A tool-rental firm needs a remote-controlled concrete floor grinder. Its customers strip coatings, level slabs and polish floors, often after an hour's instruction. The machines are dropped off kerbs, hosed down, run in silica dust and slurry, and returned uncleaned. One operator must steer it by radio or from behind, and move it around a site before the mains is connected, or by hand if it is dead. Two people must be able to reach the tools without a hoist.

It must take the firm's stock of diamond shoes (trapezoid, 14 mm tall, three 6 mm pins on a 42 mm circle) and its 70 mm dust hoses. Dust must stay contained as the shoes wear by 9 mm.

The maker has sheet-metal, welding and machining shops. Foundries, moulders, die casters, gear cutters, coaters and electrical wholesalers supply it.

| Need | Target or limit |
|---|---|
| Volume | 300 a year |
| Price to the firm | 12,000 euros at most |
| Working width | 750 mm |
| Grinding power | 15 kW |
| Tool speed over the floor | adjustable, 800 rpm or more, both directions |
| Force on the tools | 250 kg or more, adjustable by 30 kg without spanners |
| Floor slope between wheels and tools | 4° each way |
| Width | passes a 950 mm opening |
| Dry mass | 650 kg at most |
| Water on board | 30 litres or more |
| Travel | 15 m/min; climbs 1 in 12 unplugged |
| Grip height, lowest setting | 1,000 to 1,250 mm |
| Load on each grip when tipped | 680 N |
| Supply | 400 V three-phase, 32 A |
| Stop function | EN ISO 13849-1, PL d; loss of radio stops all motors |

## Design

## What turns the floor also turns the machine

15 kW at 1,460 rpm is 98 N m. The floor's reaction tries to slew the machine, and two wheels must resist it. That settles the head.

| Choice | Option | Result |
|---|---|---|
| Tools | one 750 mm disc | at 14.6 m/s rim speed it turns at 371 rpm with 386 N m: 680 N fore and aft at each wheel on a 570 mm track. A wheel drive gives 500 N. Rejected |
| | **four 310 mm discs on a turning carrier** | the same rim speed takes 160 N m in all: 280 N at each wheel |
| Disc drive | belts | wear parts near slurry, changed by the rental firm. Rejected |
| | **gears in a closed oil case** | heavier, but sealed |
| Site travel | tip back and push | 650 kg × 9.81 × 0.314 m / 1.10 m = 1,820 N at the grips to lift the head. Rejected |
| | **removable jack wheel and batteries** | discs clear, wheels drive |

## A carrier that walks by itself

A 36-tooth sun gear of module 3 drives four 32-tooth idlers, and these drive 56-tooth spindle gears. The spindles stand on a 234 mm radius, so neighbouring discs are 331 mm apart, with 21 mm between the edges of their 310 mm plates.

Each spindle also carries a 20-tooth pinion inside a fixed 176-tooth ring. This walks the carrier round against the discs at 115 rpm, without a second motor. The discs then turn at about 897 rpm over the floor at 50 Hz. An inverter sets speed and direction.

At the motor's 147 N m peak, each sun mesh carries 147 / 0.054 / 4 = 680 N. The jaw coupling is rated at 325 N m. The carrier hangs in two 6020 bearings, 74 mm between centres. Each spindle has two 6207 bearings.

## Flat tools, contained dust

The head hangs from two links on a cross pivot above its centre. A 15 mm stop pin in a 28 mm hole, 75 mm from the pivot, allows 5° each way. Inside the head, each tool plate hangs on a 20 mm rubber disc, so it follows local unevenness.

A loose steel skirt with a rubber lip rests on the floor by its own weight. It floats 4 mm down and 12 mm up, which covers the 9 mm of shoe wear.

Two 12 kg weights swing on arms. Moving them from back to front shifts 24 kg by 0.71 m, which puts about 33 kg on the tools, 520 mm ahead of the axle.

## Driving, pushing, lifting

Each wheel has a bought 24 V motor with brake and a 100:1 worm gearbox: 70 N m, or 500 N at the tread. A 1 in 12 ramp needs about 650 × 9.81 × (0.083 + 0.03) = 720 N of the 1,000 N available.

A worm of this ratio cannot be pushed backwards. The wheel therefore runs free on its axle until two 10 mm pins join it to a drive flange. Pulled out, they let a dead machine roll.

The jack wheel carries 1,700 N; the jack is rated for 350 kg. Its arm, a 60 × 40 × 3 box tube, sees 1,700 × 0.335 = 570 N m at the front pin when the castor points forward, about 70 MPa.

## 680 N on each grip

The grips' middles lie 0.91 m behind the handle pivot, so both together give 1,240 N m.

- The 50 × 30 × 3 arms see about 150 MPa at the pivot hole. They are S355.
- A 12 mm index pin at 100 mm radius takes 12.4 kN, or 109 MPa in shear. Across the 2 mm gap to the side plate it also bends, at about 510 MPa; its maker must confirm that load.
- The 35 mm handlebar sees about 100 MPa beside its clamp.
- Eight M8 screws hold the bar against 386 N m of twist with about twice that in friction.

## Making 300 a year

The price aim excludes tools that 300 sets cannot repay. A die for a 698 mm gear case is one, so case and lid are sand-cast. Aluminium keeps them near a third of the weight of iron. The frame is welded from laser-cut plate, and the motor, gearboxes, jack and switchgear are catalogue items.

| Pieces | Material | Process and what it asks |
|---|---|---|
| Side plates, motor plate | S235, 12 and 15 mm | laser-cut, drilled in jigs |
| Head links, weight arms | S235, 20 mm | plasma-cut; functional holes finished afterwards |
| Cabinet | DC01, 2 mm | laser-cut and folded |
| Tank | stainless 304, 1.5 mm | folded, welded |
| Handle arms, handlebar | S355 | sawn box tube, bent round tube |
| Gear case, lid | A356-T6 | sand-cast, 2° draft; seats bored with the dowel holes |
| Motor hub, weights | cast iron | sand-cast |
| Sun, idler and spindle gears, pinions | 16MnCr5 | hobbed, case-hardened |
| Ring gear | C45 | plate ring, teeth shaped |
| Spindles, input shaft | 42CrMo4 | turned, hardened, ground |
| Shroud | aluminium 5052, 3 mm | spun; both corners of the lower edge then rounded by 1 mm, since a plain edge would need care in handling |
| Rims and tyres | A356 and rubber | sand-cast; tyre cured on the rim |
| Tool plates | S235, 12 mm | laser-cut, drilled, pockets milled |

## Power, stopping and heat

The supply passes a main switch, breaker and contactor to the inverter. Two 12 V batteries feed the wheel drives when unplugged.

The stop button's two contacts and the radio's two stop relays feed a two-channel safety relay. It drops both contactors, opens the inverter's safe torque off and lets the wheel brakes close.

The cabinet must keep silica out. Two fans blow filtered air in, so the pressure inside stays above that outside. At an estimated 150 m³/h, still without hoods, 550 W warms the air by 11 K.

## Cables and hoses that move

The 20 mm supply cable is squeezed in a rubber-lined clamp on the frame, so a tug does not reach the terminals. Two control cables run to the desk in 345 mm loops; the raised handle needs 295 mm. The motor cable and water hose hang slack to take the head's tilt.

## Assembly and service

1. Shafts with their gears and bearings go into the warmed gear case.
2. Once the case has cooled, the lid slides over the upper bearings, located by one round dowel hole and one slot. No pressing force passes through the balls.
3. The spindle seals go in next, from outside.
4. Holder, ring gear, motor hub, shroud and motor follow.
5. The finished head hangs on the frame, which already carries wheels, batteries, cabinet, tank and handle.

Oil is filled through a plugged 36 mm hole in the motor plate and drained below. To change shoes, users lock the head, swing the weights back, set the handle 20° up, crank the jack down, pull the machine over and set the prop, still to be designed, before anyone reaches underneath.

## Against the brief

| Target | Verdict |
|---|---|
| 300 a year | not shown: the processes suit it, with no dies for large parts, but shop hours for six machines a week have to be worked out |
| Price | not costed, and must be before release; sand casting, cut plate and catalogue drives serve it |
| 750 mm width | met, the diamonds sweep 2 × (234 + 142) = 752 mm. The shoes sit 120 mm from the spindles' axes, on 310 mm tool plates; 15 mm further in, on 280 mm plates, they would sweep only 723 mm. The plates' rims pass under the water pipe, which ends 50 mm above the floor and 24 mm above them; at 30 mm it would clear them by only 4 mm |
| 15 kW | met at the motor's shaft; gears and seals take a little of it |
| 800 rpm, both ways | met, 897 rpm at 50 Hz |
| 250 kg on tools | to be tested, estimate 300 kg |
| 30 kg adjustment | met, about 33 kg from the weights alone |
| 4° slope | just missed: 5° with new shoes, but 9 mm of wear tips the frame by 9 / 520, or 1°, and leaves 3.98° one way. The 28 mm stop hole must grow to 29 mm. Sideways only the rubber discs give; the firm must say if it needs 4° there |
| 950 mm opening | met, 844 mm with the skirt's play |
| 650 kg | to be weighed: 500 kg assumed, about 565 kg by adding up pieces with the jack wheel |
| 30 litres | met, 35.7 litres below the filler neck |
| 15 m/min, 1 in 12 | met by calculation, 20 m/min |
| Grip height | met, 1,116 mm |
| 680 N a grip | arms and bar meet it by calculation, the index pin's bending is open; load test due |
| 32 A supply | to be tested; an estimated 31 A leaves little spare |
| PL d, radio loss | to be validated; while the desk steers, its selector bridges the radio's stop relays, and the firm must say if that may be |
| Shoes, 70 mm hose, 9 mm wear | all fit; dust capture is to be tested, since the port narrows to 50 mm at the shroud |
| Reaching the tools | missed until the prop described below is worked out; pulling the machine over, with an estimated 660 N at the grips after jacking, is to be tested |
| Hosing down | missed at the cabinet: its louvres and IP54 filters stand splashes, not a direct jet. Jet-proof hoods must cover the louvres and both exit filters, at the sides within the 9 mm between the side plates and the screw heads of the swinging weights; they throttle the air, and the one on the door must clear the side plate as the door opens, so their depth has to be worked out. Cooling must be tested with them, and the cabinet under a jet |
| Drops off kerbs, dust and slurry | to be tested |
| Radio or from behind | both drawn, with a selector between them; to be tried by users after an hour's instruction |
| By hand if dead | about 650 × 9.81 × 0.03 = 190 N on the level; with the pins out no brake holds it, so chocks must be added for slopes |

Weak spots still open:

- The power supply may run too hot in the cabinet, above all with a clogged filter; its current limit must be worked out for that case.
- The motor hub and ring gear each sit on two round dowels, which may bind; one hole of each pair must become a slot.
- M6 × 16 and M6 × 20 cap screws are easily confused; one length must serve both places.

One more bars release:

- With the handle level, the machine does not reach its balance point and must not be tipped for work underneath. A prop from the front of the jack wheel's arm, clear of the shroud, to the floor must hold the tipped machine at every handle setting; its load and lengths have to be worked out. The model below still lacks this prop, the cabinet's hoods and the other changes called for above, and it is not released until all are in.

design.py (build123d, millimetres) builds the pieces and their assembly, and ends with product, the parts list, where each made piece names the folder of its shop programs. Its other words: bodies: what moves as one, the first standing still; joins: how the copies of a body hold; joints: a tree, each at 0 in the pose drawn; stops: copies that meet at the end of a range; couples: gears, screws, belts and cables; rolls: how it runs on the floor; cables: drawn only; order: each copy with the way it comes from, and how far; show: about six seconds of the product at work; along: threaded on before the wire is fixed; carries: the load of its use; yearly: how many are made in a year; spec: the ratings, loads, sizes and flows of such a product; drives: what moves each axis; tools: tool points with their payload; tolerances: datums, sizes and fits that matter, by piece. Part 1 of 7:

FILE: design.py
"""Remote-controlled concrete floor grinder: 750 mm planetary head with four discs, 15 kW, two driven wheels."""

import math

from build123d import *

# x is to the right, y is the way it travels, z is up. The wheel axle lies over the origin.
# Pieces of the head keep their height over the floor as z, and pieces of the wheels their distance from the machine's middle.
# Every screw without a nylon or locking patch goes in with medium-strength thread locker.
# In an outline, a third number rounds that corner; a negative one chamfers it.

# ---- threads, keys and bearings
PITCH = {3: 0.5, 4: 0.7, 5: 0.8, 6: 1, 8: 1.25, 10: 1.5, 12: 1.75, 16: 2}
TAP_DRILL = {3: 2.5, 4: 3.3, 5: 4.2, 6: 5, 8: 6.8, 10: 8.5, 12: 10.2, 16: 14}
CLEAR = {3: 3.4, 4: 4.5, 5: 5.5, 6: 6.6, 8: 9, 10: 11, 12: 13.5, 16: 17.5}
CLINCH = {4: (5.4, 7.9, 2), 5: (6.4, 8.7, 2), 6: (8.7, 11, 4)}  # self-clinching nuts: hole, body, height
STANDOFF = {3: 4.2, 4: 7.1}  # self-clinching standoffs: hole
KEY = {5: (5, 3, 2.3), 8: (7, 4, 3.3), 10: (8, 5, 3.3), 12: (8, 5, 3.3)}  # DIN 6885 by width: height, depth in the shaft, in the hub
B6204, B6205, B6207, B6012, B6020 = (20, 47, 14), (25, 52, 15), (35, 72, 17), (60, 95, 18), (100, 150, 24)
SPINDLE_SEAL, INPUT_SEAL = (35, 52, 7), (60, 80, 8)
SEAL_LEDGE, SEAL_TRACK = 3, 0.1  # on the diameter: the shoulder behind a seal, and how far its track lies under the bearing's size
CLIP_47, CLIP_52 = (49.5, 1.75, 1.85), (55, 2, 2.15)  # DIN 472: groove, ring, groove's width
CLIP_15 = (14.3, 1, 1.1)  # DIN 471
TIGHT, SLIP = 0.02, 0.05  # on a shaft's diameter: pressed, or pushed by hand
SHRUNK = 0.05  # bearings of C4 clearance in the gear case, P7: the casting is warmed to 120 C for them, and still grips at 70 C
SLIDING = 0.01  # bearing seats of the lid, G7: it slides over the oiled outer rings once the gear case has cooled
DOWEL_PLAY, DOWEL_FLOAT = 0.03, 0.5  # lid and head links go on two dowels with a hole and a slot: play across both, and room each way along the slot
END_PLAY = 0.3  # under the lower bearing of each shaft in the gear case
SHIM = 1  # shim rings take up what the welded frame strays by
STRETCH = 0.97  # bore of a rubber sleeve, against what it grips
LEAD = -0.5  # lead-in chamfer
G14, G14_PITCH = 13.157, 1.337  # pipe thread G1/4

# ---- wheels
WHEEL_D, WHEEL_W, WHEEL_X = 280, 90, 240  # WHEEL_X: the tyre's inner face
AXLE_Z = WHEEL_D / 2
RIM_D, RIM_W, RIM_WALL = 236, 84, 8
TREAD_COUNT, TREAD_DEEP = 24, 4
FLANGE_D, FLANGE_X, FLANGE_T = 122, 207, 29
AXLE_D, AXLE_COLLAR = 28, 38
SPACER_L = 21
WHEEL_BEARINGS = [FLANGE_X + FLANGE_T + SPACER_L, FLANGE_X + FLANGE_T + 2 * SPACER_L + B6205[2]]
HUB_END = WHEEL_BEARINGS[1] + B6205[2]
CLUTCH_R, CLUTCH_HOLES, CLUTCH_PIN, CLUTCH_TRAVEL, CLUTCH_THREAD = 51, 6, 10, 8, 26
CLUTCH_SEAT = FLANGE_X + FLANGE_T + 0.5 + CLUTCH_THREAD
WASHER_D, WASHER_T, WASHER_BOSS, WASHER_STEP = 40, 5.5, 32, 1.5
GEARBOX_W, GEARBOX_CENTRES, GEARBOX_TILT, GEARBOX_BOLTS, GEARBOX_RATIO = 90, 63, 30, 95, 100  # worm gearbox of size 63
GEARBOX_SHAFT_L, GEARBOX_SPIGOT = 112, (80, 3)  # NMRV 063 pattern: hollow shaft 28 H8 x 112, spigot 80 h8, M8 on a circle of 95
RIB_SLANT, RIB_PITCH = 32, 21
WHEEL_MOTOR, WHEEL_MOTOR_FROM, WHEEL_MOTOR_L, BRAKE_L = 86, 95, 120, 40

# ---- frame
FRAME_W, SIDE_T, FRAME_H, LEAN = 390, 12, 1005, 15
INSIDE = FRAME_W / 2 - SIDE_T  # the side plates' inner faces
GEARBOX_X = INSIDE - GEARBOX_W / 2
CABINET_Y, CABINET_Z = -180, 360  # the lower edge of the door's face
BOX_T, BOX_HALF, BOX_FLOOR, BOX_TOP, BOX_REAR, BOX_FRONT = 4, 79, 172, 304, -157, 21  # battery box
BATTERY, POLE, POLE_THREAD, FUSE = (76, 181, 167), (14, 12, 5), 10, (20, 20, 10)
BATTERY_Y, BATTERY_POLES = BOX_REAR + 0.5 + BATTERY[1] / 2, [(-22, 14 - BATTERY[1] / 2), (22, 14 - BATTERY[1] / 2)]
STRAP_Y, STRAP_W, STRAP_SCREW, FRAME_EARTH = -40, 40, 108, (148, -105)
COVER_T, COVER_TOP, COVER_SCREWS = 3, 355, [(-138, 320), (-138, 341)]
SHELF_T, SHELF_Z, SHELF_Y, SHELF_DEEP = 4, 560, (45, 215), 40
TIE_D, TIE_WALL, TIE_AT = 34, 3, (-115, 935)
LINK_T, BUSH_D, BUSH_FLANGE, PIVOT_D = 20, 23, 1.5, 20
ARM_X = FRAME_W / 2 + LINK_T + BUSH_FLANGE  # inner faces of the weight arms
LINK_SCREWS, LINK_DOWELS, LINK_DOWEL = [(-20, 338), (45, 308), (125, 308), (188, 322)], [(10, 322), (190, 365)], 12
INDEX_PIN, INDEX_THREAD, INDEX_TRAVEL, INDEX_NUT, INDEX_PROUD = 12, 33, 12, 10, 0.5  # a lock nut sets how far the thread stands proud
STOP_PIN, STOP_NOSE, STOP_L = 15, 10, 40  # set screw with a dog point
WEIGHT_PIVOT, WEIGHT_STEPS = (70, 400), (0, 80, 150)
WEIGHT_INDEX, WEIGHT_STOP = (70, 40), (42, 130)  # radius and angle about the pivot
WEIGHT_AT, WEIGHT_L, WEIGHT_T, WEIGHT_H, WEIGHT_SCREWS = (390, 8), 340, 56, (120, 72), (-80, 90)
CLIP_AT, CLIP_Z, BRACKET_T = (145, -355), 903, 8  # anchor of the supply cable
CLIP_BODY, CLIP_HOLES, CLIP_COVER, CLIP_LINER = (59, 30, 21), 40, 3, (19, 31)  # DIN 3015-1 size 4: one half, screws apart, cover plate, bore and outside of the insert

# ---- cabinet, in its own frame: x across, y in from the door's face, z up along the lean
CABINET_D, CABINET_H, SHEET, RETURN_Y, RETURN_W = 250, 490, 2, 14.2, 20  # the lock's cam bears behind the return
CABINET_HALF = INSIDE - SHIM
CABINET_SCREWS = [(35, 40), (35, 450), (220, 450), (220, 140)]
DOOR_GAP, DOOR_FOLD, DOOR_INSET, HINGES = 2, 12, 25, (70, 420)
HINGE_BAR_T, HINGE_BAR_Y, HINGE_BAR_Z, HINGE_SCREWS = 3, (-24, -2), (15, 455), [(-15, z) for z in (25, 200, 375)]
SEAL_W, SEAL_H, SEAL_EDGE = 12, 17, 6  # the shut door squeezes it by 28%
PANEL_W, PANEL_H, PANEL_T, PANEL_Z = 310, 295, 1.5, 184
LOUVRES, LOUVRE_PITCH, LOUVRE_L, LOUVRE_W, LOUVRE_H = 11, 24, 260, 14, 7
PANEL_SCREWS = [(x, z) for x in (-146, 146) for z in (-138, 0, 138)]
FILTER_W, FILTER_H, FILTER_T, INLET, INLET_BAR = 264, 280, 12, (112, 126), 10
FAN_BOX_Y, FANS_AT, GUARD_WIRE = 40, [(-62, 104), (62, 104)], 1.6  # the fans stand behind the filter and blow in under the inverter
EXIT_AT, EXIT_S, EXIT_HOLE, EXIT_PROUD, EXIT_DEEP, EXIT_MAT = (125, 408), 150, 125, 6, 20, (120, 120, 12)  # exit filters, high in both side walls
FAULT_LAMP, MAIN_SWITCH, POWER_BUTTON, DOOR_LOCK = (-134, 382), (-62, 370), (59, 382), (134, 382)
DOOR_EARTH = (-140, 440)
CONTROL_HOLE = 22.3  # IEC 60947 panel hole
PLATE_W, PLATE_T, PLATE_Z = 320, 3, (75, 468)  # mounting plate
PLATE_Y = CABINET_D - SHEET - CLINCH[6][2] - PLATE_T
PLATE_SCREWS = [(-140, 456), (20, 456), (-140, 90), (148, 177)]
INVERTER, INVERTER_AT, INVERTER_HOLES = (180, 300, 145), (-63, 255), (160, 284)
DRIVER, DRIVERS_AT, DRIVER_HOLES = (150, 97, 34), [(-62, 134), (92, 134)], 138  # they lie on the floor, in the fans' blast
RAIL_X, RAIL_L, RAILS, RAIL_HOLES = 96, 128, (112, 262, 412), 90  # 45 of air over and under the power supply
BOARD_W, BOARD_H, BOARD_T, BOARD_AT, BOARD_HOLES, BOARD_LIFT = 110, 80, 1.6, (130, 76), (100, 70), 10
SOCKETS = {"door": (-36, 31), "desk": (-6, 31), "radio": (22, 31), "safety": (37, 31), "supply": (-35, -32), "fan": (-10, -31), "bus": (12, -31), "valve": (34, -31)}  # on the board
MAINS_BLOCK, MAINS_HOLES, EARTH_AT = (75, 270), 64, (140, 300)
BACK_GLANDS = {"motor": (-20, 50), "valve": (110, 50)}
ROOF_GLANDS, AERIAL_AT = {"supply": (CLIP_AT[0], 50), "control": (-38, 48), "stop": (-2, 48)}, (30, 50)
FLOOR_GLAND_Y, BATTERY_GLAND_X, GROMMET_AT = 215, 98, (FRAME_EARTH[0], 36)
FLOOR_GLANDS = [(side * x, FLOOR_GLAND_Y) for x in (GEARBOX_X, BATTERY_GLAND_X) for side in (-1, 1)]

# ---- tank
TANK_W, TANK_T, TANK_TOP, TANK_FRONT, TANK_GAP = 362, 1.5, 985, 215, 8
TANK_STUDS, OUTLET_AT, OUTLET_D, OUTLET_L = [(x, y) for x in (-140, 140) for y in (85, 175)], (60, 130), 24, 45
TRANSMITTER_AT, TRANSMITTER_TURN = (-5, 5), 35
NECK_AT, NECK_D, NECK_WALL, NECK_H = (18, 150), 100, 2, 111

# ---- handle, about its pivot
HANDLE_PIVOT, HANDLE_STEPS = (-190, 930), (0, 20, 40, 60)
HANDLE_INDEX, HANDLE_STOP = (100, 205), (55, 205)  # radius and angle about the pivot
PIVOT_BAR_D, PIVOT_BAR_HALF = 38, INSIDE - BUSH_FLANGE - 1
BEAM_W, BEAM_H, BEAM_WALL, BEAM_R, BEAM_X, BEAM_STUB, BEAM_L = 30, 50, 3, 5, 75, 42, 590
CLAMP_W, CLAMP_H, CLAMP_T = 180, 96, 35
BLOCK_W, BLOCK_T, BLOCK_X, BLOCK_GAP, BLOCK_SCREWS = 86, 38, 45, 2, (44, 70)
BAR_D, BAR_WALL, BAR_BEND, BAR_X = 35, 2.5, 70, 232
BAR_Y = -(BEAM_L + CLAMP_T + BLOCK_GAP / 2)
BAR_RISE, BAR_LEG, HORN_L, HORN_SPLAY = 48, 250, 190, 4
CROSS_D, CROSS_AT, CROSS_SHORT, CROSS_NOTCH = 32, 180, 8.5, (34, 1.3)  # the notch is cut deeper than the legs, so that the bar swings in
GRIP_D, GRIP_L = 56, 155
DESK_L, DESK_DEEP, DESK_GLANDS = 290, 71, [(-32, -12), (32, -12)]
DESK_SCREWS = [(x, y) for x in (-BEAM_X, BEAM_X) for y in (-561, -322)]
RIVET_NUT = (7, 8, 12)  # hole, countersink, length
(STOP_AT, START_AT), JOGS_AT, SELECTORS_AT, SPEEDS_AT = [[(-28, y), (28, y)] for y in (-546, -492, -438, -390)]
MODE_AT = (0, -345)

# ---- grinding head
HEAD_Y, HEAD_PIVOT_Z, HEAD_STOP_R, HEAD_STOP_HOLE = 520, 290, 75, 28
HEAD_TILT = round(math.degrees(math.asin((HEAD_STOP_HOLE - STOP_PIN) / 2 / HEAD_STOP_R)), 2)
SHROUD_R, SHROUD_T, SHROUD_CORNER, SHROUD_LOW, SHROUD_HOLE = 415, 3, 80, 30, 360
SHROUD_SCREW_R, LUG_SLOT = 245, (38, 218)
PIPE, PIPE_D, PIPE_WALL, PIPE_Z = (392, 67.5), 20, 5, (50, 220)  # PIPE: radius and angle; it sets the water on the floor just ahead of the discs
PORT_D, PORT_WALL, PORT_L, PORT_Z, PORT_THROAT = 70, 3, 50, 104, 50  # 70 mm vacuum port
SKIRT_T, SKIRT_PLAY, SKIRT_Z, SKIRT_SCREW_Z, SKIRT_FLOAT = 1.5, 2, (6, 56), 43, (-4, 12)  # it floats so far down and up; the shoes wear by 9
SKIRT_PIN = (8, 6)  # shoulder of the screws that it hangs on: diameter, length
SKIRT_SLOT, SKIRT_SLOT_Z = (SKIRT_PIN[0] + SKIRT_FLOAT[1] - SKIRT_FLOAT[0], SKIRT_PIN[0] + 1), SKIRT_SCREW_Z - sum(SKIRT_FLOAT) / 2
SKIRT_R = SHROUD_R + SKIRT_PLAY
DISCS, DISC_D, DISC_Z, DISC_T = 4, 310, 14, 12
SHOE_R, SHOE_PIN_R, MAGNET_D, MAGNET_T = 120, 21, 25, 5
FLEX_D, FLEX_T, FLEX_BORE, FLEX_BOLT_R, SLEEVE_D, BOLT_WINDOW = 130, 20, 42, 47, 16, 30
FLEX_Z = DISC_Z + DISC_T
DISC_HUB_Z, DISC_HUB_T, DISC_HUB_SEAT, DISC_HUB_TOP, DISC_HUB_BORE = FLEX_Z + FLEX_T, 12, 54, 77, 28
LABYRINTH, LABYRINTH_GAP, WINDOW_DEEP = (60, 72, 3), 1, 15  # groove under the gear case: inside, outside, depth; the disc hub's rim runs in it
SPRING_D, SPRING_WIRE, SPRING_FREE = 40, 3.5, 34
SPRING_FITTED = DISC_HUB_SEAT - WASHER_T + WASHER_STEP - FLEX_Z
MODULE, SUN_TEETH, IDLER_TEETH, SPINDLE_TEETH, BACKLASH = 3, 36, 32, 56, 0.15
PINION_TEETH, RING_TEETH = 20, 176
NIPPLE = (MODULE * RING_TEETH / 2, 33 * 360 / RING_TEETH)  # radius and angle: it feeds a tooth space of the ring gear
IDLER_R = MODULE * (SUN_TEETH + IDLER_TEETH) / 2
SPINDLE_R = IDLER_R + MODULE * (IDLER_TEETH + SPINDLE_TEETH) / 2
WALK = SUN_TEETH / SPINDLE_TEETH * PINION_TEETH / RING_TEETH  # turns of the carrier for one turn of the motor against it
CASE_Z, CASE_WALL, SPLIT_Z, CASE_BORE_R, CASE_R, CASE_FLANGE, DRAFT = 80, 10, 142, 326, 349, 14, 2
CASE_SCREWS, CASE_SCREW_R, CORD_R, CORD_D, CORD_GROOVE = 12, 340, 331, 3, (4, 2.3)
LID_DOWEL, SEAT_POSITION = 8, 0.08  # SEAT_POSITION: the zone in which each seat of case and lid lies, from the dowels
CREEP_CORD, CREEP_GROOVE, CREEP_Z = 2, (B6012[1] + 3.2, 2.65), SPLIT_Z + B6012[2] / 2  # an O-ring in the lid keeps the input bearing's outer ring from turning; groove: diameter, width
LOWER_Z = 89  # the lower bearings stand here, the upper ones on the split
GEAR_Z, GEAR_TOP, GEAR_BORE, GEAR_BOSS = LOWER_Z + B6207[2], 139, 38, 46
SHOULDER_T, SHOULDER_D = 4, 43
BOSS_R, LID_T, LID_BOSS_Z, SPINE_Z, SPINE_W = 47, 11, 168, 165, 42
IDLER_Z, IDLER_SPACER, IDLER_AXLE = 108, (27, 5.8), (87, 70)
TRACK, TRACK_T = (300, 316), 1.5  # radii of the rim on the lid, and the stainless ring on it that the V-ring runs on
PLUG_R, PLUG_ANGLES, SPOT = 290, (36, 216), 2
# The gear case holds 6 litres of gear oil ISO VG 150, which at rest stands at the dipstick's mark. In work it stands as a ring outside radius 260: the spindle gears
# dip 60 deep in it, and the idlers carry it on to the sun gear. The bearings in the middle are sealed and greased. The breather lies inside that ring.
FILLER, OIL_LEVEL, ACCESS_D = (205, 126), 111, 36  # FILLER: radius and angle; the carrier is turned by hand until the plug stands under the access hole
CAP_D, CAP_T, CAP_SPIGOT, CAP_SCREW_R = 108, 8, 60, 46
PINION_Z, PINION_W, PINION_BORE = 171, 20, 15
HOLDER_Z, HOLDER_D, HOLDER_T, HOLDER_BORE, HOLDER_LIP, HOLDER_SCREW_R, HOLDER_SHOULDER = 173, 150, 12, 84, 66, 63, 110
HOLDER_SEAT, HOLDER_MOUTH, HOLDER_LOW = 88, (96, 4), 162  # its spigot holds the input seal; sealant closes the face under its flange
RING_T, RING_R, RING_SCREWS, RING_SCREW_R = 30, 294, 12, 281  # the spindles pass 6 under the motor plate
DECK_Z, DECK_T, DECK_BORE = PINION_Z + RING_T, 15, 126  # the motor plate
DECK_TOP = DECK_Z + DECK_T
MAIN_GAP, MAIN_SHOULDER = 50, 136  # between the two main bearings, and the bore of the hub there
MAIN_BEARINGS = [DECK_TOP, DECK_TOP + B6020[2] + MAIN_GAP]
NUT_Z, NUT_D, NUT_T, NUT_WELL = MAIN_BEARINGS[1] + B6020[2], 130, 18, 180  # the well takes a KM20 socket
HUB_R, HUB_SCREW_R, HUB_FLANGE_T = 105, 88, 20
LUG_X, LUG_W, LUG_TOP = ARM_X + SHIM + 0.5, 200, 322
COUPLING_D, COUPLING_L, COUPLING_GAP, COUPLING_Z = 80, 45, 24, 181  # jaw coupling of size 38
SPIDER_T, SPIDER_LEG, SPIDER_RING = 18, 12, (38, 48)
MOTOR_FLANGE, MOTOR_SPIGOT, MOTOR_BOLTS, MOTOR_FLANGE_T, MOTOR_SHAFT, MOTOR_SHAFT_L = 350, 250, 300, 15, 42, 110
MOTOR_Z = COUPLING_Z + COUPLING_L + COUPLING_GAP + MOTOR_SHAFT_L  # IEC 160 B5 flange
ROTOR = (160, 130, 320)  # diameter, from, to
MOTOR_D, MOTOR_L, MOTOR_BOX = 315, 530, (150, 250, 190)  # terminal box: side, reach, height of its middle
HOSE_CLIPS = (-170, 170)  # along y, in line with the water pipe

# ---- transport wheel, in the head's frame; it comes off for grinding up to a wall
# To travel unplugged: let both head locks in and crank the jack down until the discs are clear; it lifts them by up to 220.
# To change shoes: also swing the weights back, set the handle 20 degrees up and crank the jack right down, which tips the machine by 17 degrees. Then 660 N at the grips, falling to nothing
#   at the balance at 48 degrees, pull it over. The grips meet the floor at 55 degrees, and 240 N m of its weight keep it there.
# To lift it: a sling round the tie tube and one round the wheel arm at its lugs, with the head locked.
HEAD_LOCK = 75  # ahead of the head's pivot
JACK_Y, JACK_TRAVEL, JACK_PITCH, JACK_TUBE, JACK_LEG, JACK_Z, JACK_CRANK = 560, 380, 5, 57, 50, (240, 740), 130
CASTOR_D, CASTOR_W, CASTOR_TRAIL, CASTOR_Z, CASTOR_TOP = 150, 50, 45, 135, 225
JACK_PLATE, JACK_PLATE_T, JACK_PLATE_Y, JACK_HOLES = (120, 110), 10, 515, (90, 80)  # JACK_PLATE_Y: the face that the jack is bolted to
WHEEL_ARM, WHEEL_ARM_Z, WHEEL_PINS, WHEEL_PIN_HOLE = (40, 60, 3, 6), 285, (170, 270), 12.2  # box tube: wide, high, wall, corner
WHEEL_LUG_X, WHEEL_LUG_T, WHEEL_LUG_Y, WHEEL_LUG_TOP, WELD_ROOM = 21, 10, (148, 290), 310, 7

# ---- bought units, to their data sheets
# emergency stop button 22 mm, 40 mm head, twist release, 2 NC
EMERGENCY_STOP_D = 22  # threaded body in the hole
EMERGENCY_STOP_COLLAR = 29.5  # collar diameter
EMERGENCY_STOP_COLLAR_H = 11  # collar height
EMERGENCY_STOP_HEAD = 40  # mushroom head diameter
EMERGENCY_STOP_HEAD_H = 19  # head height
EMERGENCY_STOP_RISE = 39  # head's top above the panel, without a key
EMERGENCY_STOP_TRAVEL = 5  # travel to the latch
EMERGENCY_STOP_KEY_D = 0  # lock barrel in the head, 0 for twist release
EMERGENCY_STOP_PANEL = 2  # panel thickness that it is drawn for
EMERGENCY_STOP_MAX_PANEL = 5  # thickest panel
EMERGENCY_STOP_NUT = 29  # fixing ring diameter
EMERGENCY_STOP_NUT_H = 6  # fixing ring height
EMERGENCY_STOP_DEEP = 47  # depth behind the panel's front, without solder tabs
EMERGENCY_STOP_BLOCK_W = 10  # width of one contact block
EMERGENCY_STOP_BLOCK_L = 38  # length of the contact blocks
EMERGENCY_STOP_BLOCKS = 2  # contact blocks side by side
EMERGENCY_STOP_SCREW = 5.5  # head of a terminal screw, turned from behind (0: solder tabs)
EMERGENCY_STOP_TERM_W = 0  # solder tab's width (0: screw terminals)
EMERGENCY_STOP_TERM_T = 0  # solder tab's thickness
EMERGENCY_STOP_TERM_L = 0  # solder tab's length
# industrial push button 22 mm, momentary or latching, flush, 1 NO, lit 24 V
PUSH_BUTTON_BEZEL = 29.5  # bezel diameter
PUSH_BUTTON_BEZEL_H = 11  # bezel height
PUSH_BUTTON_THREAD = 22  # barrel thread, major diameter
PUSH_BUTTON_BUTTON = 22.5  # button diameter
PUSH_BUTTON_RAISE = 0  # button's top above the bezel
PUSH_BUTTON_TRAVEL = 4  # button travel
PUSH_BUTTON_PANEL = 2  # panel thickness for which the nut is drawn
PUSH_BUTTON_BLOCKS = [-10, 0]  # x of each contact block's middle
PUSH_BUTTON_BLOCK_L = 40  # contact block length, along y
PUSH_BUTTON_DEPTH = 52  # depth behind the panel's front
# panel selector switch 22 mm, maintained or with spring return
SELECTOR_SWITCH_REACH = 14  # handle's length from the axis to its pointer end
SELECTOR_SWITCH_BEZEL = 30  # bezel diameter
SELECTOR_SWITCH_RIM = 9  # bezel height above the panel
SELECTOR_SWITCH_FACE = 23  # diameter of the turning part in the bezel
SELECTOR_SWITCH_TALL = 25  # highest point above the panel
SELECTOR_SWITCH_DRAWN = 0  # pointer as drawn, left of upright
SELECTOR_SWITCH_PANEL = 2  # panel thickness that the nut is drawn for
SELECTOR_SWITCH_BLOCKS = 2  # contact blocks: one in the middle, or two left and right of it
SELECTOR_SWITCH_DEPTH = 45  # depth behind the panel's front, without wires
# signal lamp 22 mm, LED, 24 V AC/DC, red, screw terminals
SIGNAL_LAMP_D = 22  # body's thread
SIGNAL_LAMP_HEAD = 29  # collar diameter
SIGNAL_LAMP_FRONT = 12  # height in front of the panel
SIGNAL_LAMP_DEPTH = 42  # depth behind the panel's front face
SIGNAL_LAMP_SEAL = [28]  # outside diameter of the rubber ring under the collar, 1 mm thick, on sealed sizes
SIGNAL_LAMP_NUT = 29  # nut diameter
SIGNAL_LAMP_NUTH = 5  # nut thickness
SIGNAL_LAMP_PANEL = 2  # panel thickness that the nut is drawn for
SIGNAL_LAMP_SCREW = 6.5  # terminal screw's head
# rotary potentiometer 16 mm, 10k linear, D shaft 20, M7
POTENTIOMETER_D = 16.5  # body diameter
POTENTIOMETER_DEPTH = 8.5  # body depth behind the panel
POTENTIOMETER_BUSH = 7  # bush thread, major diameter
POTENTIOMETER_BUSH_L = 7  # bush length from the panel's back
POTENTIOMETER_SHAFT = 6  # shaft diameter
POTENTIOMETER_LEN = 20  # shaft's end from the panel's back
POTENTIOMETER_FLATS = [[4.5, 10]]  # flat on a D shaft: thickness left, length
POTENTIOMETER_SPLINES = []  # teeth round a splined, split shaft
POTENTIOMETER_SPLINE_L = 0  # length of the splines and the split
POTENTIOMETER_NUT = 10  # nut across flats
POTENTIOMETER_PANEL = 2  # panel thickness for which the nut is drawn
POTENTIOMETER_TAB_Y = 7.8  # locating tab, from the shaft's axis along x
POTENTIOMETER_LUG = 5  # lug spacing
POTENTIOMETER_REACH = 17.5  # lug ends from the shaft's axis
POTENTIOMETER_REAR_LUGS = []  # x of the built-in switch's lugs
# control knob for shaft 6 mm D, 30 x 18, black
CONTROL_KNOB_D = 30  # grip diameter
CONTROL_KNOB_SKIRT = 30  # diameter of the skirt, or of the grip where there is none
CONTROL_KNOB_H = 18  # height
CONTROL_KNOB_SHAFT = 6  # bore
CONTROL_KNOB_FLAT = 4.5  # from the flat to the far side of the bore; over SHAFT where there is no flat
CONTROL_KNOB_TEETH = 0  # teeth of the shaft's knurl, 0 for a smooth shaft
CONTROL_KNOB_DEPTH = 15  # how far the shaft enters, from the underside
CONTROL_KNOB_NUT = 25.5  # diameter of the hollow that covers the shaft's nut
CONTROL_KNOB_NUT_H = 3  # depth of that hollow
CONTROL_KNOB_FLUTES = 30  # flutes round the grip
# rotary cam switch 32 A, 2 positions 0-1, 3-pole, plate 64 x 64
ROTARY_CAM_SWITCH_A = 64  # front plate, square
ROTARY_CAM_SWITCH_PLATE = 6  # front plate thickness
ROTARY_CAM_SWITCH_E = 48  # fixing holes apart, both ways
ROTARY_CAM_SWITCH_SCREW = 4  # fixing screw
ROTARY_CAM_SWITCH_CENTRE = 12  # panel hole for the shaft
ROTARY_CAM_SWITCH_PANEL = 2  # panel thickness that it is drawn for
ROTARY_CAM_SWITCH_B = 58  # switch body, square
ROTARY_CAM_SWITCH_BASE = 22  # depth of the indexing part behind the panel
ROTARY_CAM_SWITCH_STAGE = 12.8  # depth of one contact stage
ROTARY_CAM_SWITCH_STAGES = 2  # stages, two contacts each
ROTARY_CAM_SWITCH_GRIP = 44  # knob's grip length
ROTARY_CAM_SWITCH_KNOB_D = 38  # knob's disc
ROTARY_CAM_SWITCH_KNOB_H = 26  # knob height above the plate
ROTARY_CAM_SWITCH_ANGLES = [0, 60]  # knob angles of the positions, clockwise from the top
# cam lock 19 x 16, ramped cam 35, 2 keys, keyed alike
CAM_LOCK_D = 19  # barrel's thread
CAM_LOCK_FLAT = 16  # barrel across its two flats
CAM_LOCK_L = 16  # barrel length under the head
CAM_LOCK_HEAD = 23  # head diameter
CAM_LOCK_HEADH = 2.5  # head height
CAM_LOCK_PLUG = 13  # plug diameter
CAM_LOCK_AF = 22  # nut across flats
CAM_LOCK_NUT = 3  # nut thickness
CAM_LOCK_DOOR = 2  # door thickness that the nut is drawn for
CAM_LOCK_CAM = 35  # cam length from the plug's axis
CAM_LOCK_CAMW = 16  # cam width
CAM_LOCK_CAMT = 2  # cam thickness
CAM_LOCK_RAMP = (12, 5)  # length and rise of the lead-in that draws the door onto its seal
CAM_LOCK_SCREW = 8  # cam screw's head, across flats
CAM_LOCK_KEYW = 7.5  # key blade width
CAM_LOCK_KEYL = 16  # key blade length in the plug
# cable gland M32 x 1.5, cable 11 to 21 mm, nylon, IP68
LARGE_GLAND_D = 32  # entry thread, major diameter
LARGE_GLAND_TL = 10  # length of the entry thread, from the hexagon
LARGE_GLAND_RING = 1  # sealing ring under the hexagon, squeezed
LARGE_GLAND_S = 36  # spanner size of body and dome nut
LARGE_GLAND_H = 35  # height above the panel, tightened
LARGE_GLAND_HEX = 8.4  # top of the body's hexagon above the panel
LARGE_GLAND_NECK = 31.2  # neck inside the dome nut
LARGE_GLAND_SEAL = 26.2  # outside of the seal
LARGE_GLAND_CMAX = 21  # thickest cable
LARGE_GLAND_NS = 41  # spanner size of the locknut
LARGE_GLAND_NT = 7  # thickness of the locknut
LARGE_GLAND_PANEL = 2  # panel between sealing ring and locknut, as drawn
# cable gland M20 x 1.5, cable 7 to 13 mm, nylon, IP68
SMALL_GLAND_D = 20  # entry thread, major diameter
SMALL_GLAND_TL = 9  # length of the entry thread, from the hexagon
SMALL_GLAND_RING = 1  # sealing ring under the hexagon, squeezed
SMALL_GLAND_S = 25  # spanner size of body and dome nut
SMALL_GLAND_H = 27  # height above the panel, tightened
SMALL_GLAND_HEX = 6.5  # top of the body's hexagon above the panel
SMALL_GLAND_NECK = 21.2  # neck inside the dome nut
SMALL_GLAND_SEAL = 17.2  # outside of the seal
SMALL_GLAND_CMAX = 13  # thickest cable
SMALL_GLAND_NS = 26  # spanner size of the locknut
SMALL_GLAND_NT = 6  # thickness of the locknut
SMALL_GLAND_PANEL = 2  # panel between sealing ring and locknut, as drawn
# axial fan 120 x 120 x 38, 24 V, 185 m3/h
FAN_S = 120  # side of the square frame
FAN_T = 38  # depth of the frame
FAN_P = 105  # pitch of the four screw holes
FAN_HOLE = 4.3  # screw hole
FAN_FL = 5  # thickness of each of the two flanges
FAN_BORE = 115.6  # air duct's inner diameter
FAN_HUB = 54  # rotor hub's diameter
FAN_BLADES = 5  # blades
FAN_ARMS = 4  # struts that hold the motor
FAN_ARM = 4.5  # depth of the struts
FAN_WIRE = 1.6  # lead's outer diameter
# weld-on bullet hinge 12 x 60, 30 kg a pair
WELD_ON_HINGE_L = 60  # length
WELD_ON_HINGE_D = 12  # barrel diameter
WELD_ON_HINGE_PIN = 7  # pin diameter
WELD_ON_HINGE_LIFT = 22  # height that the door lifts to come off
WELD_ON_HINGE_RING = 1  # thickness of the brass ring between the halves
WELD_ON_HINGE_NIPPLE = 0  # 1 if the upper half has a grease nipple M6, else 0
# P-clip 12 mm, band 15 wide, rubber-lined steel, M6
P_CLIP_D = 12  # diameter of the cable, pipe or hose that it holds
P_CLIP_W = 15  # width of the steel band
P_CLIP_T = 1  # thickness of the band
P_CLIP_LINER = 1.8  # thickness of the rubber under the band
P_CLIP_BEND = 1.5  # inner radius of the upper leg's bend
P_CLIP_HOLE = 6.4  # screw hole
P_CLIP_HX = 15  # from the bundle's axis to the screw
P_CLIP_END = 22.5  # from the bundle's axis to the legs' end
P_CLIP_RUN = 6.25  # straight rubber on the lower leg
P_CLIP_ARC = 288  # how far the rubber goes round the loop
P_CLIP_WIDE = 17.4  # width over the rubber
# screw plug DIN908 M16x1.5, steel, hexagon socket 8
SCREW_PLUG_D = 16  # thread's major diameter
SCREW_PLUG_PITCH = 1.5  # thread pitch
SCREW_PLUG_L = 12  # length under the collar
SCREW_PLUG_COLLAR = 21  # collar diameter
SCREW_PLUG_C = 3  # collar thickness
SCREW_PLUG_S = 8  # hexagon across flats, socket or head
SCREW_PLUG_SOCKET = 7.5  # socket depth, 0 with a hexagon head
SCREW_PLUG_HEAD = 0  # hexagon head's height above the collar, 0 with a socket
# elbow hose barb R1/4, hose 8 mm, brass
ELBOW_L = 11  # thread length
ELBOW_PROUD = 2  # the taper thread is tight so far before the body seats
ELBOW_BODY = 14  # square body, spanner size
ELBOW_HOSE = 8  # hose bore
ELBOW_BARB = 9  # diameter over the barbs
ELBOW_BARB_L = 18  # length of the tail
ELBOW_N = 4  # barbs
ELBOW_BORE = 6  # waterway
ELBOW_K = 8.4  # height of the tail's axis
# clevis pin ISO 2341 B 12 x 70
CLEVIS_PIN_D = 12  # shank diameter, h11
CLEVIS_PIN_L = 70  # length under the head
CLEVIS_PIN_HEAD = (20, 4)  # diameter, height
CLEVIS_PIN_HOLE = 3.2  # cross hole
CLEVIS_PIN_END = 5.5  # from the cross hole's axis to the pin's end
# R-clip 2.5 mm, DIN 11024
R_CLIP_D = 2.5  # wire diameter
R_CLIP_L = 45  # length overall
# mini ball valve G1/4, male to female, T handle, 15 bar
BALL_VALVE_D = 13.157  # thread, major diameter
BALL_VALVE_BORE = 8  # bore
BALL_VALVE_L = 42  # length, end to end
BALL_VALVE_DEEP = 9  # depth of the female thread
BALL_VALVE_MALE = 9  # length of the male thread
BALL_VALVE_AF = 20  # both hexagons, across flats
BALL_VALVE_BALL = 11.2  # ball diameter
BALL_VALVE_STEM = 5  # stem diameter
BALL_VALVE_H = 27  # from the pipe's axis to the handle's top
BALL_VALVE_REACH = 24  # length of the T handle
# rubber grommet for a 12 mm hole, 12 x 7, 2 mm panel
RUBBER_GROMMET_HOLE = 12  # hole in the panel
RUBBER_GROMMET_T = 2  # panel thickness
RUBBER_GROMMET_BORE = 7  # bore, for the cable
RUBBER_GROMMET_OD = 15  # flange diameter
RUBBER_GROMMET_F = 2  # flange thickness, each side
RUBBER_GROMMET_H = 6  # height over all
RUBBER_GROMMET_SKIN = 0  # skin that closes the bore at the outer face, 0 if open
# tube end plug or cap, plug for tube 50 x 30 x 3
TUBE_PLUG_A = 50  # tube outside, longer side or diameter
TUBE_PLUG_B = 30  # tube outside, shorter side or diameter
TUBE_PLUG_ROUND = 0  # 1 for a round tube, 0 for a square or flat one
TUBE_PLUG_R = BEAM_R  # corner radius of the tube, outside
TUBE_PLUG_WALL = BEAM_WALL  # wall of the tube
TUBE_PLUG_CAP = 0  # 1 for a cap over the tube, 0 for a plug inside
TUBE_PLUG_HEAD = 5  # thickness of the end that shows
TUBE_PLUG_DEEP = 17  # depth in the tube, or length over it
TUBE_PLUG_SKIN = 1.6  # wall thickness of the plug's sleeve or of the cap
# grease nipple M6, DIN 71412 A, straight
GREASE_NIPPLE_D = 6  # thread, major diameter
GREASE_NIPPLE_DEEP = 5.5  # length of the thread
GREASE_NIPPLE_AF = 7  # hexagon, across flats
GREASE_NIPPLE_BODY = 3  # height of the hexagon
GREASE_NIPPLE_ANGLE = 0  # the head's lean from the thread's axis
GREASE_NIPPLE_Z = 3  # height at which the head's axis leaves the thread's
GREASE_NIPPLE_OUT = 0  # along the head's axis to its foot
GREASE_NIPPLE_HEAD = 6.5  # diameter of the head's bead, which the coupler grips


# ---------------------------------------------------------------- helpers
LOW = (Align.CENTER, Align.CENTER, Align.MIN)
HIGH = (Align.CENTER, Align.CENTER, Align.MAX)
SIDES = (-1, 1)
CABINET = Pos(0, CABINET_Y, CABINET_Z) * Rot(LEAN, 0, 0)
HEAD = Pos(0, HEAD_Y, 0)
HANDLE = Pos(0, *HANDLE_PIVOT)


def polar(r, angle, about=(0, 0)):
    return about[0] + r * math.cos(math.radians(angle)), about[1] + r * math.sin(math.radians(angle))


def circle_of(r, count, first=0):
    return [polar(r, first + 360 / count * k) for k in range(count)]


def grid_of(sizes, about=(0, 0)):
    return [(about[0] + i * sizes[0] / 2, about[1] + j * sizes[1] / 2) for i in SIDES for j in SIDES]


def leaning(depth, height):
    """Where a place on the cabinet's side lies in the side view."""
    return polar(height, 90 + LEAN, polar(depth, LEAN, (CABINET_Y, CABINET_Z)))


def lean_line(depth, z):
    """The place at height z on a plane parallel to the door."""
    return CABINET_Y + depth / math.cos(math.radians(LEAN)) - (z - CABINET_Z) * math.tan(math.radians(LEAN)), z


def taper(height):
    return height * math.tan(math.radians(DRAFT))


def facing(at, way, across=None):
    return Location(Plane(origin=at, z_dir=way, x_dir=across))


def chamfered(corners):
    """The corners, with each chamfer as its two ends."""
    out = []
    for before, corner, after in zip([corners[-1], *corners], corners, [*corners[1:], corners[0]]):
        if len(corner) == 3 and corner[2] < 0:
            for other in (before, after):
                part = -corner[2] / math.dist(corner[:2], other[:2])
                out.append(tuple(corner[i] + (other[i] - corner[i]) * part for i in (0, 1)))
        else:
            out.append(corner)
    return out


def outline(corners, plane=Plane.XY):
    corners = chamfered(corners)
    with BuildSketch(plane) as sketch:
        Polygon(*[c[:2] for c in corners], align=None)
        for x, y, radius in (c for c in corners if len(c) == 3):
            fillet(sketch.vertices().sort_by_distance((x, y, 0))[0], radius)
    return sketch.sketch


def turned(corners):
    """A half section (radius, z), turned about z."""
    with BuildPart() as solid:
        revolve(outline(corners, Plane.XZ), Axis.Z)
    return solid.part


def ring_section(bore, outside, low, high, edge=LEAD):
    return [(bore / 2, low, edge), (outside / 2, low, edge), (outside / 2, high, edge), (bore / 2, high, edge)]


def folded(middle, t, plane=Plane.XY):
    """The section of a bent sheet about its middle line; each inside radius is one thickness."""
    ways = [(Vector(*b) - Vector(*a)).normalized() for a, b in zip(middle, middle[1:])]
    left, right = [], []
    for point, a, b in zip(middle, [ways[0], *ways], [*ways, ways[-1]]):
        out = Vector(-a.Y - b.Y, a.X + b.X) * (t / 2 / (1 + a.dot(b)))
        turn = a.cross(b).Z
        for edge, side in ((left, 1), (right, -1)):
            corner = (point[0] + side * out.X, point[1] + side * out.Y)
            edge.append(corner if abs(turn) < 1e-6 else (*corner, t if side * turn > 0 else 2 * t))
    return outline(left + right[::-1], plane)


def blind_hole(d, depth):
    """A drilled hole down from z = 0, with the drill's point."""
    return turned([(0, 1), (d / 2, 1), (d / 2, -depth), (0, -depth - 0.3 * d)])


def blind_thread(d, depth):
    """A tapped hole down from z = 0, drilled three pitches deeper."""
    core, floor = TAP_DRILL[d] / 2, -depth - 3 * PITCH[d]
    return turned([(0, 1), (d / 2, 1), (d / 2, -depth), (core, -depth), (core, floor), (0, floor - 0.6 * core)])


def keyway(shaft, width, length, middle):
    """The pocket for a parallel key, on the +x side of a shaft."""
    with BuildPart() as pocket:
        with BuildSketch(Plane.YZ.offset(shaft / 2 - KEY[width][1])):
            with Locations((0, middle)):
                SlotOverall(length, width, rotation=90)
        extrude(amount=KEY[width][0])
    return pocket.part


def hub_keyway(bore, width, low, high):
    with BuildPart() as slot:
        with Locations((0, 0, low)):
            Box(bore / 2 + KEY[width][2], width, high - low, align=(Align.MIN, Align.CENTER, Align.MIN))
    return slot.part


def stop_slot(pivot, place, swing):
    """A curved slot, one millimetre wider than its pin, whose ends stop the swing."""
    (radius, start), spare = place, math.copysign(math.degrees(0.5 / place[0]), swing)
    with BuildSketch() as slot:
        SlotArc(CenterArc(pivot, radius, start + spare, swing - 2 * spare), STOP_PIN + 1)
    return slot.sketch


def dowel_slot(d, hole, slot):
    """The slot for the second of two dowels; it points at the first one's hole."""
    with BuildSketch() as sketch:
        with Locations(slot):
            SlotCenterToCenter(2 * DOWEL_FLOAT, d + DOWEL_PLAY, rotation=math.degrees(math.atan2(hole[1] - slot[1], hole[0] - slot[0])))
    return sketch.sketch


def half_tooth(module, teeth, radius, backlash):
    """Half the angle that an involute tooth takes up at a radius; pressure angle 20 degrees."""
    involute = lambda a: math.tan(a) - a
    base = module * teeth / 2 * math.cos(math.radians(20))
    return math.degrees((math.pi * module / 2 - backlash) / (module * teeth) + involute(math.radians(20)) - involute(math.acos(min(base / radius, 1))))


def gear_outline(module, teeth):
    pitch, step = module * teeth / 2, 360 / teeth
    tip, root = pitch + module, pitch - 1.25 * module
    low = max(pitch * math.cos(math.radians(20)), root)
    flank = [(r, half_tooth(module, teeth, r, BACKLASH)) for r in (low, (low + tip) / 2, tip)]
    with BuildSketch() as gear:
        with BuildLine():
            for at in (k * step for k in range(teeth)):
                for side in SIDES:
                    ThreePointArc(*[polar(r, at + side * a) for r, a in flank])
                    if low > root:
                        Line(polar(root, at + side * flank[0][1]), polar(low, at + side * flank[0][1]))
                ThreePointArc(*[polar(tip, at + side * flank[2][1]) for side in (-1, 0, 1)])
                ThreePointArc(polar(root, at + flank[0][1]), polar(root, at + step / 2), polar(root, at + step - flank[0][1]))
        make_face()
    return gear.sketch


def tip_radius(module, teeth):
    return module * (teeth + 2) / 2


def cast_boss(radius, foot, top):
    """A boss on a cast wall, with draft and a fillet at its root."""
    root = radius + taper(top - foot)
    return turned([(0, foot - 1), (root + 5, foot - 1), (root + 5, foot), (root, foot, 4), (radius, top), (0, top)])


def cast_rib(width, foot, top, start, end):
    root = width / 2 + taper(top - foot)
    half = [(root + 4, foot - 1), (root + 4, foot), (root, foot, 3), (width / 2, top, 2)]
    with BuildPart() as rib:
        extrude(outline(half + [(-y, *rest) for y, *rest in half[::-1]], Plane.YZ.offset(start)), end - start, dir=(1, 0, 0))
    return rib.part


def control_hole():
    """The hole for a 22 mm control, with the notch that keeps it from turning."""
    with BuildSketch() as hole:
        Circle(CONTROL_HOLE / 2)
        Rectangle(3.2, 12.95, align=(Align.CENTER, Align.MIN))
    return hole.sketch


# ---------------------------------------------------------------- frame; plates are drawn in the side view
GEARBOX_SCREWS = [polar(GEARBOX_BOLTS / 2, GEARBOX_TILT + 45 + 90 * k, (0, AXLE_Z)) for k in range(4)]
HANDLE_HOLES = [polar(HANDLE_INDEX[0], HANDLE_INDEX[1] - a, HANDLE_PIVOT) for a in HANDLE_STEPS]
WEIGHT_HOLES = [polar(WEIGHT_INDEX[0], WEIGHT_INDEX[1] + a, WEIGHT_PIVOT) for a in WEIGHT_STEPS]
HEAD_PIVOT, HEAD_STOP, HEAD_LOCK_AT = [(HEAD_Y + y, HEAD_PIVOT_Z) for y in (0, -HEAD_STOP_R, HEAD_LOCK)]


def make_side_plate():
    edge = [(-75, 68, 45), (68, 68, 45), (85, 175, 60), (TANK_FRONT, 295, 30), (TANK_FRONT, SHELF_Z + 20, 15), (50, SHELF_Z + 40, 50),
            (-75, 955, 40), (-200, FRAME_H, 60), (*lean_line(-DOOR_INSET, FRAME_H), 20), (*lean_line(-DOOR_INSET, 190), 60)]
    near, far, top = EXIT_AT[0] - EXIT_S / 2 - 4, EXIT_AT[0] + EXIT_S / 2 + 4, EXIT_AT[1] + EXIT_S / 2 + 5
    window = [(*leaning(depth, height), r) for depth, height, r in ((near, 170, 30), (far, 170, 30), (far, top, 10), (near, top, 10))]
    with BuildPart() as plate:
        extrude(outline(edge), SIDE_T)
        extrude(outline(window), SIDE_T, mode=Mode.SUBTRACT)
        extrude(stop_slot(HANDLE_PIVOT, HANDLE_STOP, -HANDLE_STEPS[-1]), SIDE_T, mode=Mode.SUBTRACT)
        for places, d in (([(0, AXLE_Z)], GEARBOX_SPIGOT[0] + 0.2), ([WEIGHT_PIVOT], 20), ([HANDLE_PIVOT], BUSH_D), (HANDLE_HOLES, INDEX_PIN + 0.2), (GEARBOX_SCREWS, CLEAR[8]),
                          (LINK_SCREWS, 12), (LINK_DOWELS, LINK_DOWEL), ([leaning(*p) for p in HINGE_SCREWS], 5), (COVER_SCREWS + [leaning(*p) for p in CABINET_SCREWS], CLEAR[6])):
            with Locations(*places):
                Hole(d / 2)
    return plate.part


def make_battery_box():
    """A hat section that ties the side plates together above the gearboxes."""
    wall, floor, top = BOX_HALF + BOX_T / 2, BOX_FLOOR - BOX_T / 2, BOX_TOP - BOX_T / 2
    with BuildPart() as box:
        hat = [(-INSIDE, top), (-wall, top), (-wall, floor), (wall, floor), (wall, top), (INSIDE, top)]
        extrude(folded(hat, BOX_T, Plane.XZ.offset(-BOX_REAR)), BOX_FRONT - BOX_REAR, dir=(0, 1, 0))
        lip = BOX_FRONT + 1.5 * BOX_T
        extrude(folded([(BOX_FRONT - 10, floor), (lip, floor), (lip, floor + 32)], BOX_T, Plane.YZ), BOX_HALF - 20, both=True)
        with Locations(*[(side * STRAP_SCREW, STRAP_Y, BOX_TOP) for side in SIDES]):
            Hole(CLINCH[6][0] / 2, 2 * BOX_T)
        with Locations((*FRAME_EARTH, BOX_TOP)):
            Hole(3, 2 * BOX_T)
    return box.part


def make_battery_strap():
    wall, foot, top, end = BOX_HALF - SHEET / 2, BOX_TOP + SHEET / 2, BOX_FLOOR + BATTERY[2] + SHEET / 2, STRAP_SCREW + 14
    with BuildPart() as strap:
        extrude(folded([(-end, foot), (-wall, foot), (-wall, top), (wall, top), (wall, foot), (end, foot)], SHEET, Plane.XZ), STRAP_W / 2, both=True)
        with Locations(*[(side * STRAP_SCREW, 0, BOX_TOP) for side in SIDES]):
            Hole(CLEAR[6] / 2, 2 * SHEET)
    return strap.part

def make_rear_cover():
    face, ear, half = BOX_REAR - COVER_T / 2, CABINET_HALF - COVER_T / 2, CABINET_HALF - 2 * COVER_T
    right = [(BOX_HALF + 8, BOX_FLOOR - 7, 8), (BOX_HALF + 8, 245, 15), (half, 280, 10), (half, COVER_TOP)]
    with BuildPart() as cover:
        extrude(outline(right + [(-x, *rest) for x, *rest in right[::-1]], Plane.XZ.offset(-BOX_REAR)), COVER_T, dir=(0, -1, 0))
        ears = [(-ear, face + 34), (-ear, face), (ear, face), (ear, face + 34)]
        extrude(folded(ears, COVER_T, Plane.XY.offset(BOX_TOP + 4)), COVER_TOP - BOX_TOP - 4)
        with Locations(*[facing((0, *p), (1, 0, 0)) for p in COVER_SCREWS]):
            Hole(CLINCH[6][0] / 2)
    return cover.part


def make_tank_shelf():
    rear, front, top = SHELF_Y[0] + SHELF_T / 2, SHELF_Y[1] - SHELF_T / 2, -SHELF_T / 2
    with BuildPart() as shelf:
        extrude(folded([(rear, -SHELF_DEEP), (rear, top), (front, top), (front, -SHELF_DEEP)], SHELF_T, Plane.YZ), INSIDE, both=True)
        with Locations(*TANK_STUDS):
            Hole(5.5)
        with Locations(OUTLET_AT):
            Hole(OUTLET_D / 2 + 6)
    return shelf.part


def tube(d, wall, length):
    with BuildPart() as piece:
        with BuildSketch():
            Circle(d / 2)
            Circle(d / 2 - wall, mode=Mode.SUBTRACT)
        extrude(amount=length)
    return piece.part


def make_tie_tube():
    return tube(TIE_D, TIE_WALL, 2 * INSIDE)


CLIP_SCREWS = [(CLIP_AT[0] + side * CLIP_HOLES / 2, CLIP_AT[1]) for side in SIDES]


def make_cable_bracket():
    x, y = CLIP_AT[0] - CLIP_BODY[0] / 2 - 2, CLIP_AT[1]
    with BuildPart() as bracket:
        extrude(outline([(x, y - 16, 6), (INSIDE, y - 16, 6), (INSIDE, y + 70), (INSIDE - 16, y + 70, 4), (INSIDE - 16, y + 16, 6), (x, y + 16, 6)]), BRACKET_T)
        with Locations(*CLIP_SCREWS):
            Hole(3)
    return bracket.part


def make_head_link():
    nose = HEAD_Y + HEAD_LOCK + 30
    edge = [(-45, 315, 20), (25, 285, 30), (200, 285, 100), (HEAD_Y, HEAD_PIVOT_Z - 38, 100), (nose, HEAD_PIVOT_Z - 28, 24), (nose, HEAD_PIVOT_Z + 28, 24), (330, 350, 120), (165, 475, 40), (45, 500, 50), (-32, 440, 50)]
    with BuildPart() as link:
        extrude(outline(edge), LINK_T)
        extrude(stop_slot(WEIGHT_PIVOT, WEIGHT_STOP, WEIGHT_STEPS[-1]), LINK_T, mode=Mode.SUBTRACT)
        extrude(dowel_slot(LINK_DOWEL, *LINK_DOWELS[::-1]), LINK_T, mode=Mode.SUBTRACT)  # the front dowel carries more, and has the hole
        for places, d in ((LINK_SCREWS, CLEAR[12]), (LINK_DOWELS[1:], LINK_DOWEL + DOWEL_PLAY), ([WEIGHT_PIVOT, HEAD_PIVOT], 16), (WEIGHT_HOLES, INDEX_PIN + 0.2), ([HEAD_STOP], HEAD_STOP_HOLE), ([HEAD_LOCK_AT], 20)):
            with Locations(*places):
                Hole(d / 2)
    return link.part


ARM_SCREWS = [(WEIGHT_AT[0] + x, WEIGHT_AT[1]) for x in WEIGHT_SCREWS]


def make_weight_arm():
    end = WEIGHT_AT[0] + WEIGHT_L / 2 - 25
    edge = [(-62, -62, 45), (85, -62, 80), (230, -32, 100), (end, -20, 18), (end, 36, 18), (230, 48, 100), (65, 76, 40), (-62, 62, 45)]
    with BuildPart() as arm:
        extrude(outline(edge), LINK_T)
        for places, d in (([(0, 0)], BUSH_D), ([polar(*WEIGHT_INDEX), polar(*WEIGHT_STOP)], 20), (ARM_SCREWS, CLEAR[12])):
            with Locations(*places):
                Hole(d / 2)
    return arm.part


def weight_casting(stock=0):
    half, (rear, front) = WEIGHT_L / 2, WEIGHT_H
    upper = [(half, front / 2, 22), (40 - half, rear / 2, 40), (-half, rear / 4, 20)]
    with BuildPart() as casting:
        extrude(outline(upper + [(x, -y, r) for x, y, r in upper[::-1]]), WEIGHT_T, taper=DRAFT)
        fillet(casting.edges().group_by(Axis.Z)[-1], 8)
        if stock:
            extrude(casting.faces().sort_by(Axis.Z)[0], stock, taper=-DRAFT)
    return casting.part


def make_weight():
    with BuildPart() as weight:
        add(weight_casting())
        with Locations(*[facing((x, 0, 0), (0, 0, -1)) for x in WEIGHT_SCREWS]):
            add(blind_thread(12, 23), mode=Mode.SUBTRACT)
    return weight.part


# ---------------------------------------------------------------- wheels
AXLE_OUT = INSIDE + GEARBOX_SPIGOT[1] + 1.5  # the ends of the gearbox's hollow shaft
AXLE_IN = AXLE_OUT - GEARBOX_SHAFT_L
AXLE_KEYS = [(AXLE_D, 8, 50, GEARBOX_X), (B6205[0], 8, 25, FLANGE_X + FLANGE_T / 2)]  # shaft, width, length, middle
AXLE = [(0, AXLE_IN + 0.5), ((AXLE_D - SLIP) / 2, AXLE_IN + 0.5, -1), ((AXLE_D - SLIP) / 2, AXLE_OUT), (AXLE_COLLAR / 2, AXLE_OUT, LEAD), (AXLE_COLLAR / 2, FLANGE_X, LEAD),
        (B6205[0] / 2, FLANGE_X), (B6205[0] / 2, HUB_END - 0.5, -1), (0, HUB_END - 0.5)]
DRIVE_FLANGE = ring_section(B6205[0] + SLIP, FLANGE_D, FLANGE_X, FLANGE_X + FLANGE_T, -1)
INNER_SPACER = ring_section(B6205[0] + 0.2, WASHER_BOSS, 0, SPACER_L)
OUTER_SPACER = ring_section(B6205[1] - 7, B6205[1] - 0.1, 0, SPACER_L)
END_WASHER = [(CLEAR[10] / 2, 0), (WASHER_D / 2, 0, LEAD), (WASHER_D / 2, WASHER_T - WASHER_STEP, LEAD), (WASHER_BOSS / 2, WASHER_T - WASHER_STEP), (WASHER_BOSS / 2, WASHER_T, -0.3), (CLEAR[10] / 2, WASHER_T)]
RIM_IN, RIM_OUT, RIM_FACE, RIM_LIP = WHEEL_X + (WHEEL_W - RIM_W) / 2, WHEEL_X + (WHEEL_W + RIM_W) / 2, FLANGE_X + FLANGE_T + 1, HUB_END + 4
RIM_WEB, RIM_PAD, RIM_BOSS = (CLUTCH_SEAT - 10, CLUTCH_SEAT + SPOT), 64, 34
RIM_SEAT = B6205[1] - TIGHT
RIM_BORE = [(B6205[1] / 2 - 4, RIM_LIP, LEAD), (B6205[1] / 2 - 4, HUB_END), (RIM_SEAT / 2, HUB_END), (RIM_SEAT / 2, RIM_FACE, -1)]
RIM_GROOVE = (CLIP_52[0], WHEEL_BEARINGS[0] - CLIP_52[2], WHEEL_BEARINGS[0])


def make_axle():
    with BuildPart() as axle:
        add(turned(AXLE))
        for key in AXLE_KEYS:
            add(keyway(*key), mode=Mode.SUBTRACT)
        with Locations(facing((0, 0, AXLE[0][1]), (0, 0, -1)), (0, 0, AXLE[-1][1])):
            add(blind_thread(10, 22), mode=Mode.SUBTRACT)
    return axle.part


def make_drive_flange():
    with BuildPart() as flange:
        add(turned(DRIVE_FLANGE))
        add(hub_keyway(B6205[0], 8, FLANGE_X, FLANGE_X + FLANGE_T), mode=Mode.SUBTRACT)
        with Locations((0, 0, FLANGE_X)), PolarLocations(CLUTCH_R, CLUTCH_HOLES, 30):
            Hole(CLUTCH_PIN / 2 + 0.1)
    return flange.part


def make_inner_spacer():
    return turned(INNER_SPACER)


def make_outer_spacer():
    return turned(OUTER_SPACER)


def make_end_washer():
    return turned(END_WASHER)


def rim_section(stock=0):
    """Pad, web, band and boss as they are cast, with stock on the faces that are turned."""
    band, (low, high), middle = RIM_D / 2 - RIM_WALL, RIM_WEB, sum(RIM_WEB) / 2
    outside = [(RIM_D / 2 + stock, RIM_IN - stock), *[(RIM_D / 2 + stock + taper(RIM_OUT - middle), middle)] * bool(stock), (RIM_D / 2 + stock, RIM_OUT + stock)]
    return [(RIM_PAD - taper(stock), RIM_FACE - stock), (RIM_PAD + taper(low - RIM_FACE), low, 4), (band - taper(low - RIM_IN), low, 4), (band + taper(stock), RIM_IN - stock), *outside,
            (band + taper(stock), RIM_OUT + stock), (band - taper(RIM_OUT - high), high, 5), (RIM_BOSS + taper(RIM_LIP - high), high, 3), (RIM_BOSS, RIM_LIP)]


def make_rim():
    with BuildPart() as rim:
        add(turned(rim_section() + RIM_BORE))
        with Locations((0, 0, RIM_GROOVE[1])):
            Cylinder(RIM_GROOVE[0] / 2, CLIP_52[2], align=LOW, mode=Mode.SUBTRACT)
        with Locations((0, 0, CLUTCH_SEAT)), PolarLocations(CLUTCH_R, 2, 90):
            Hole(8)
            Cylinder(12, 2 * SPOT, align=LOW, mode=Mode.SUBTRACT)
    return rim.part


def tread_grooves():
    """Wedge-shaped grooves from each shoulder, staggered, which leave a narrow straight rib in the middle and draw along the axle."""
    middle, grooves = WHEEL_X + WHEEL_W / 2, []
    for side in SIDES:
        wedge = [(-1.5, middle + side * 2), (1.5, middle + side * 2), (5, middle + side * WHEEL_W * 0.52), (-5, middle + side * WHEEL_W * 0.52)]
        with BuildPart() as groove:
            extrude(outline(wedge, Plane.YZ.offset(WHEEL_D / 2 - TREAD_DEEP)), 2 * TREAD_DEEP, dir=(1, 0, 0))
        grooves += [groove.part.rotate(Axis.Z, 360 / TREAD_COUNT * (k + 0.5 + side / 4)) for k in range(TREAD_COUNT)]
    return grooves


def make_tyre():
    tread, seat, outer = WHEEL_D / 2, RIM_D / 2, WHEEL_X + WHEEL_W
    with BuildPart() as tyre:
        add(turned([(seat, RIM_IN), (seat + 6, WHEEL_X), (tread, WHEEL_X, 7), (tread, outer, 7), (seat + 6, outer), (seat, RIM_OUT)]))
        add(tread_grooves(), mode=Mode.SUBTRACT)
    return tyre.part
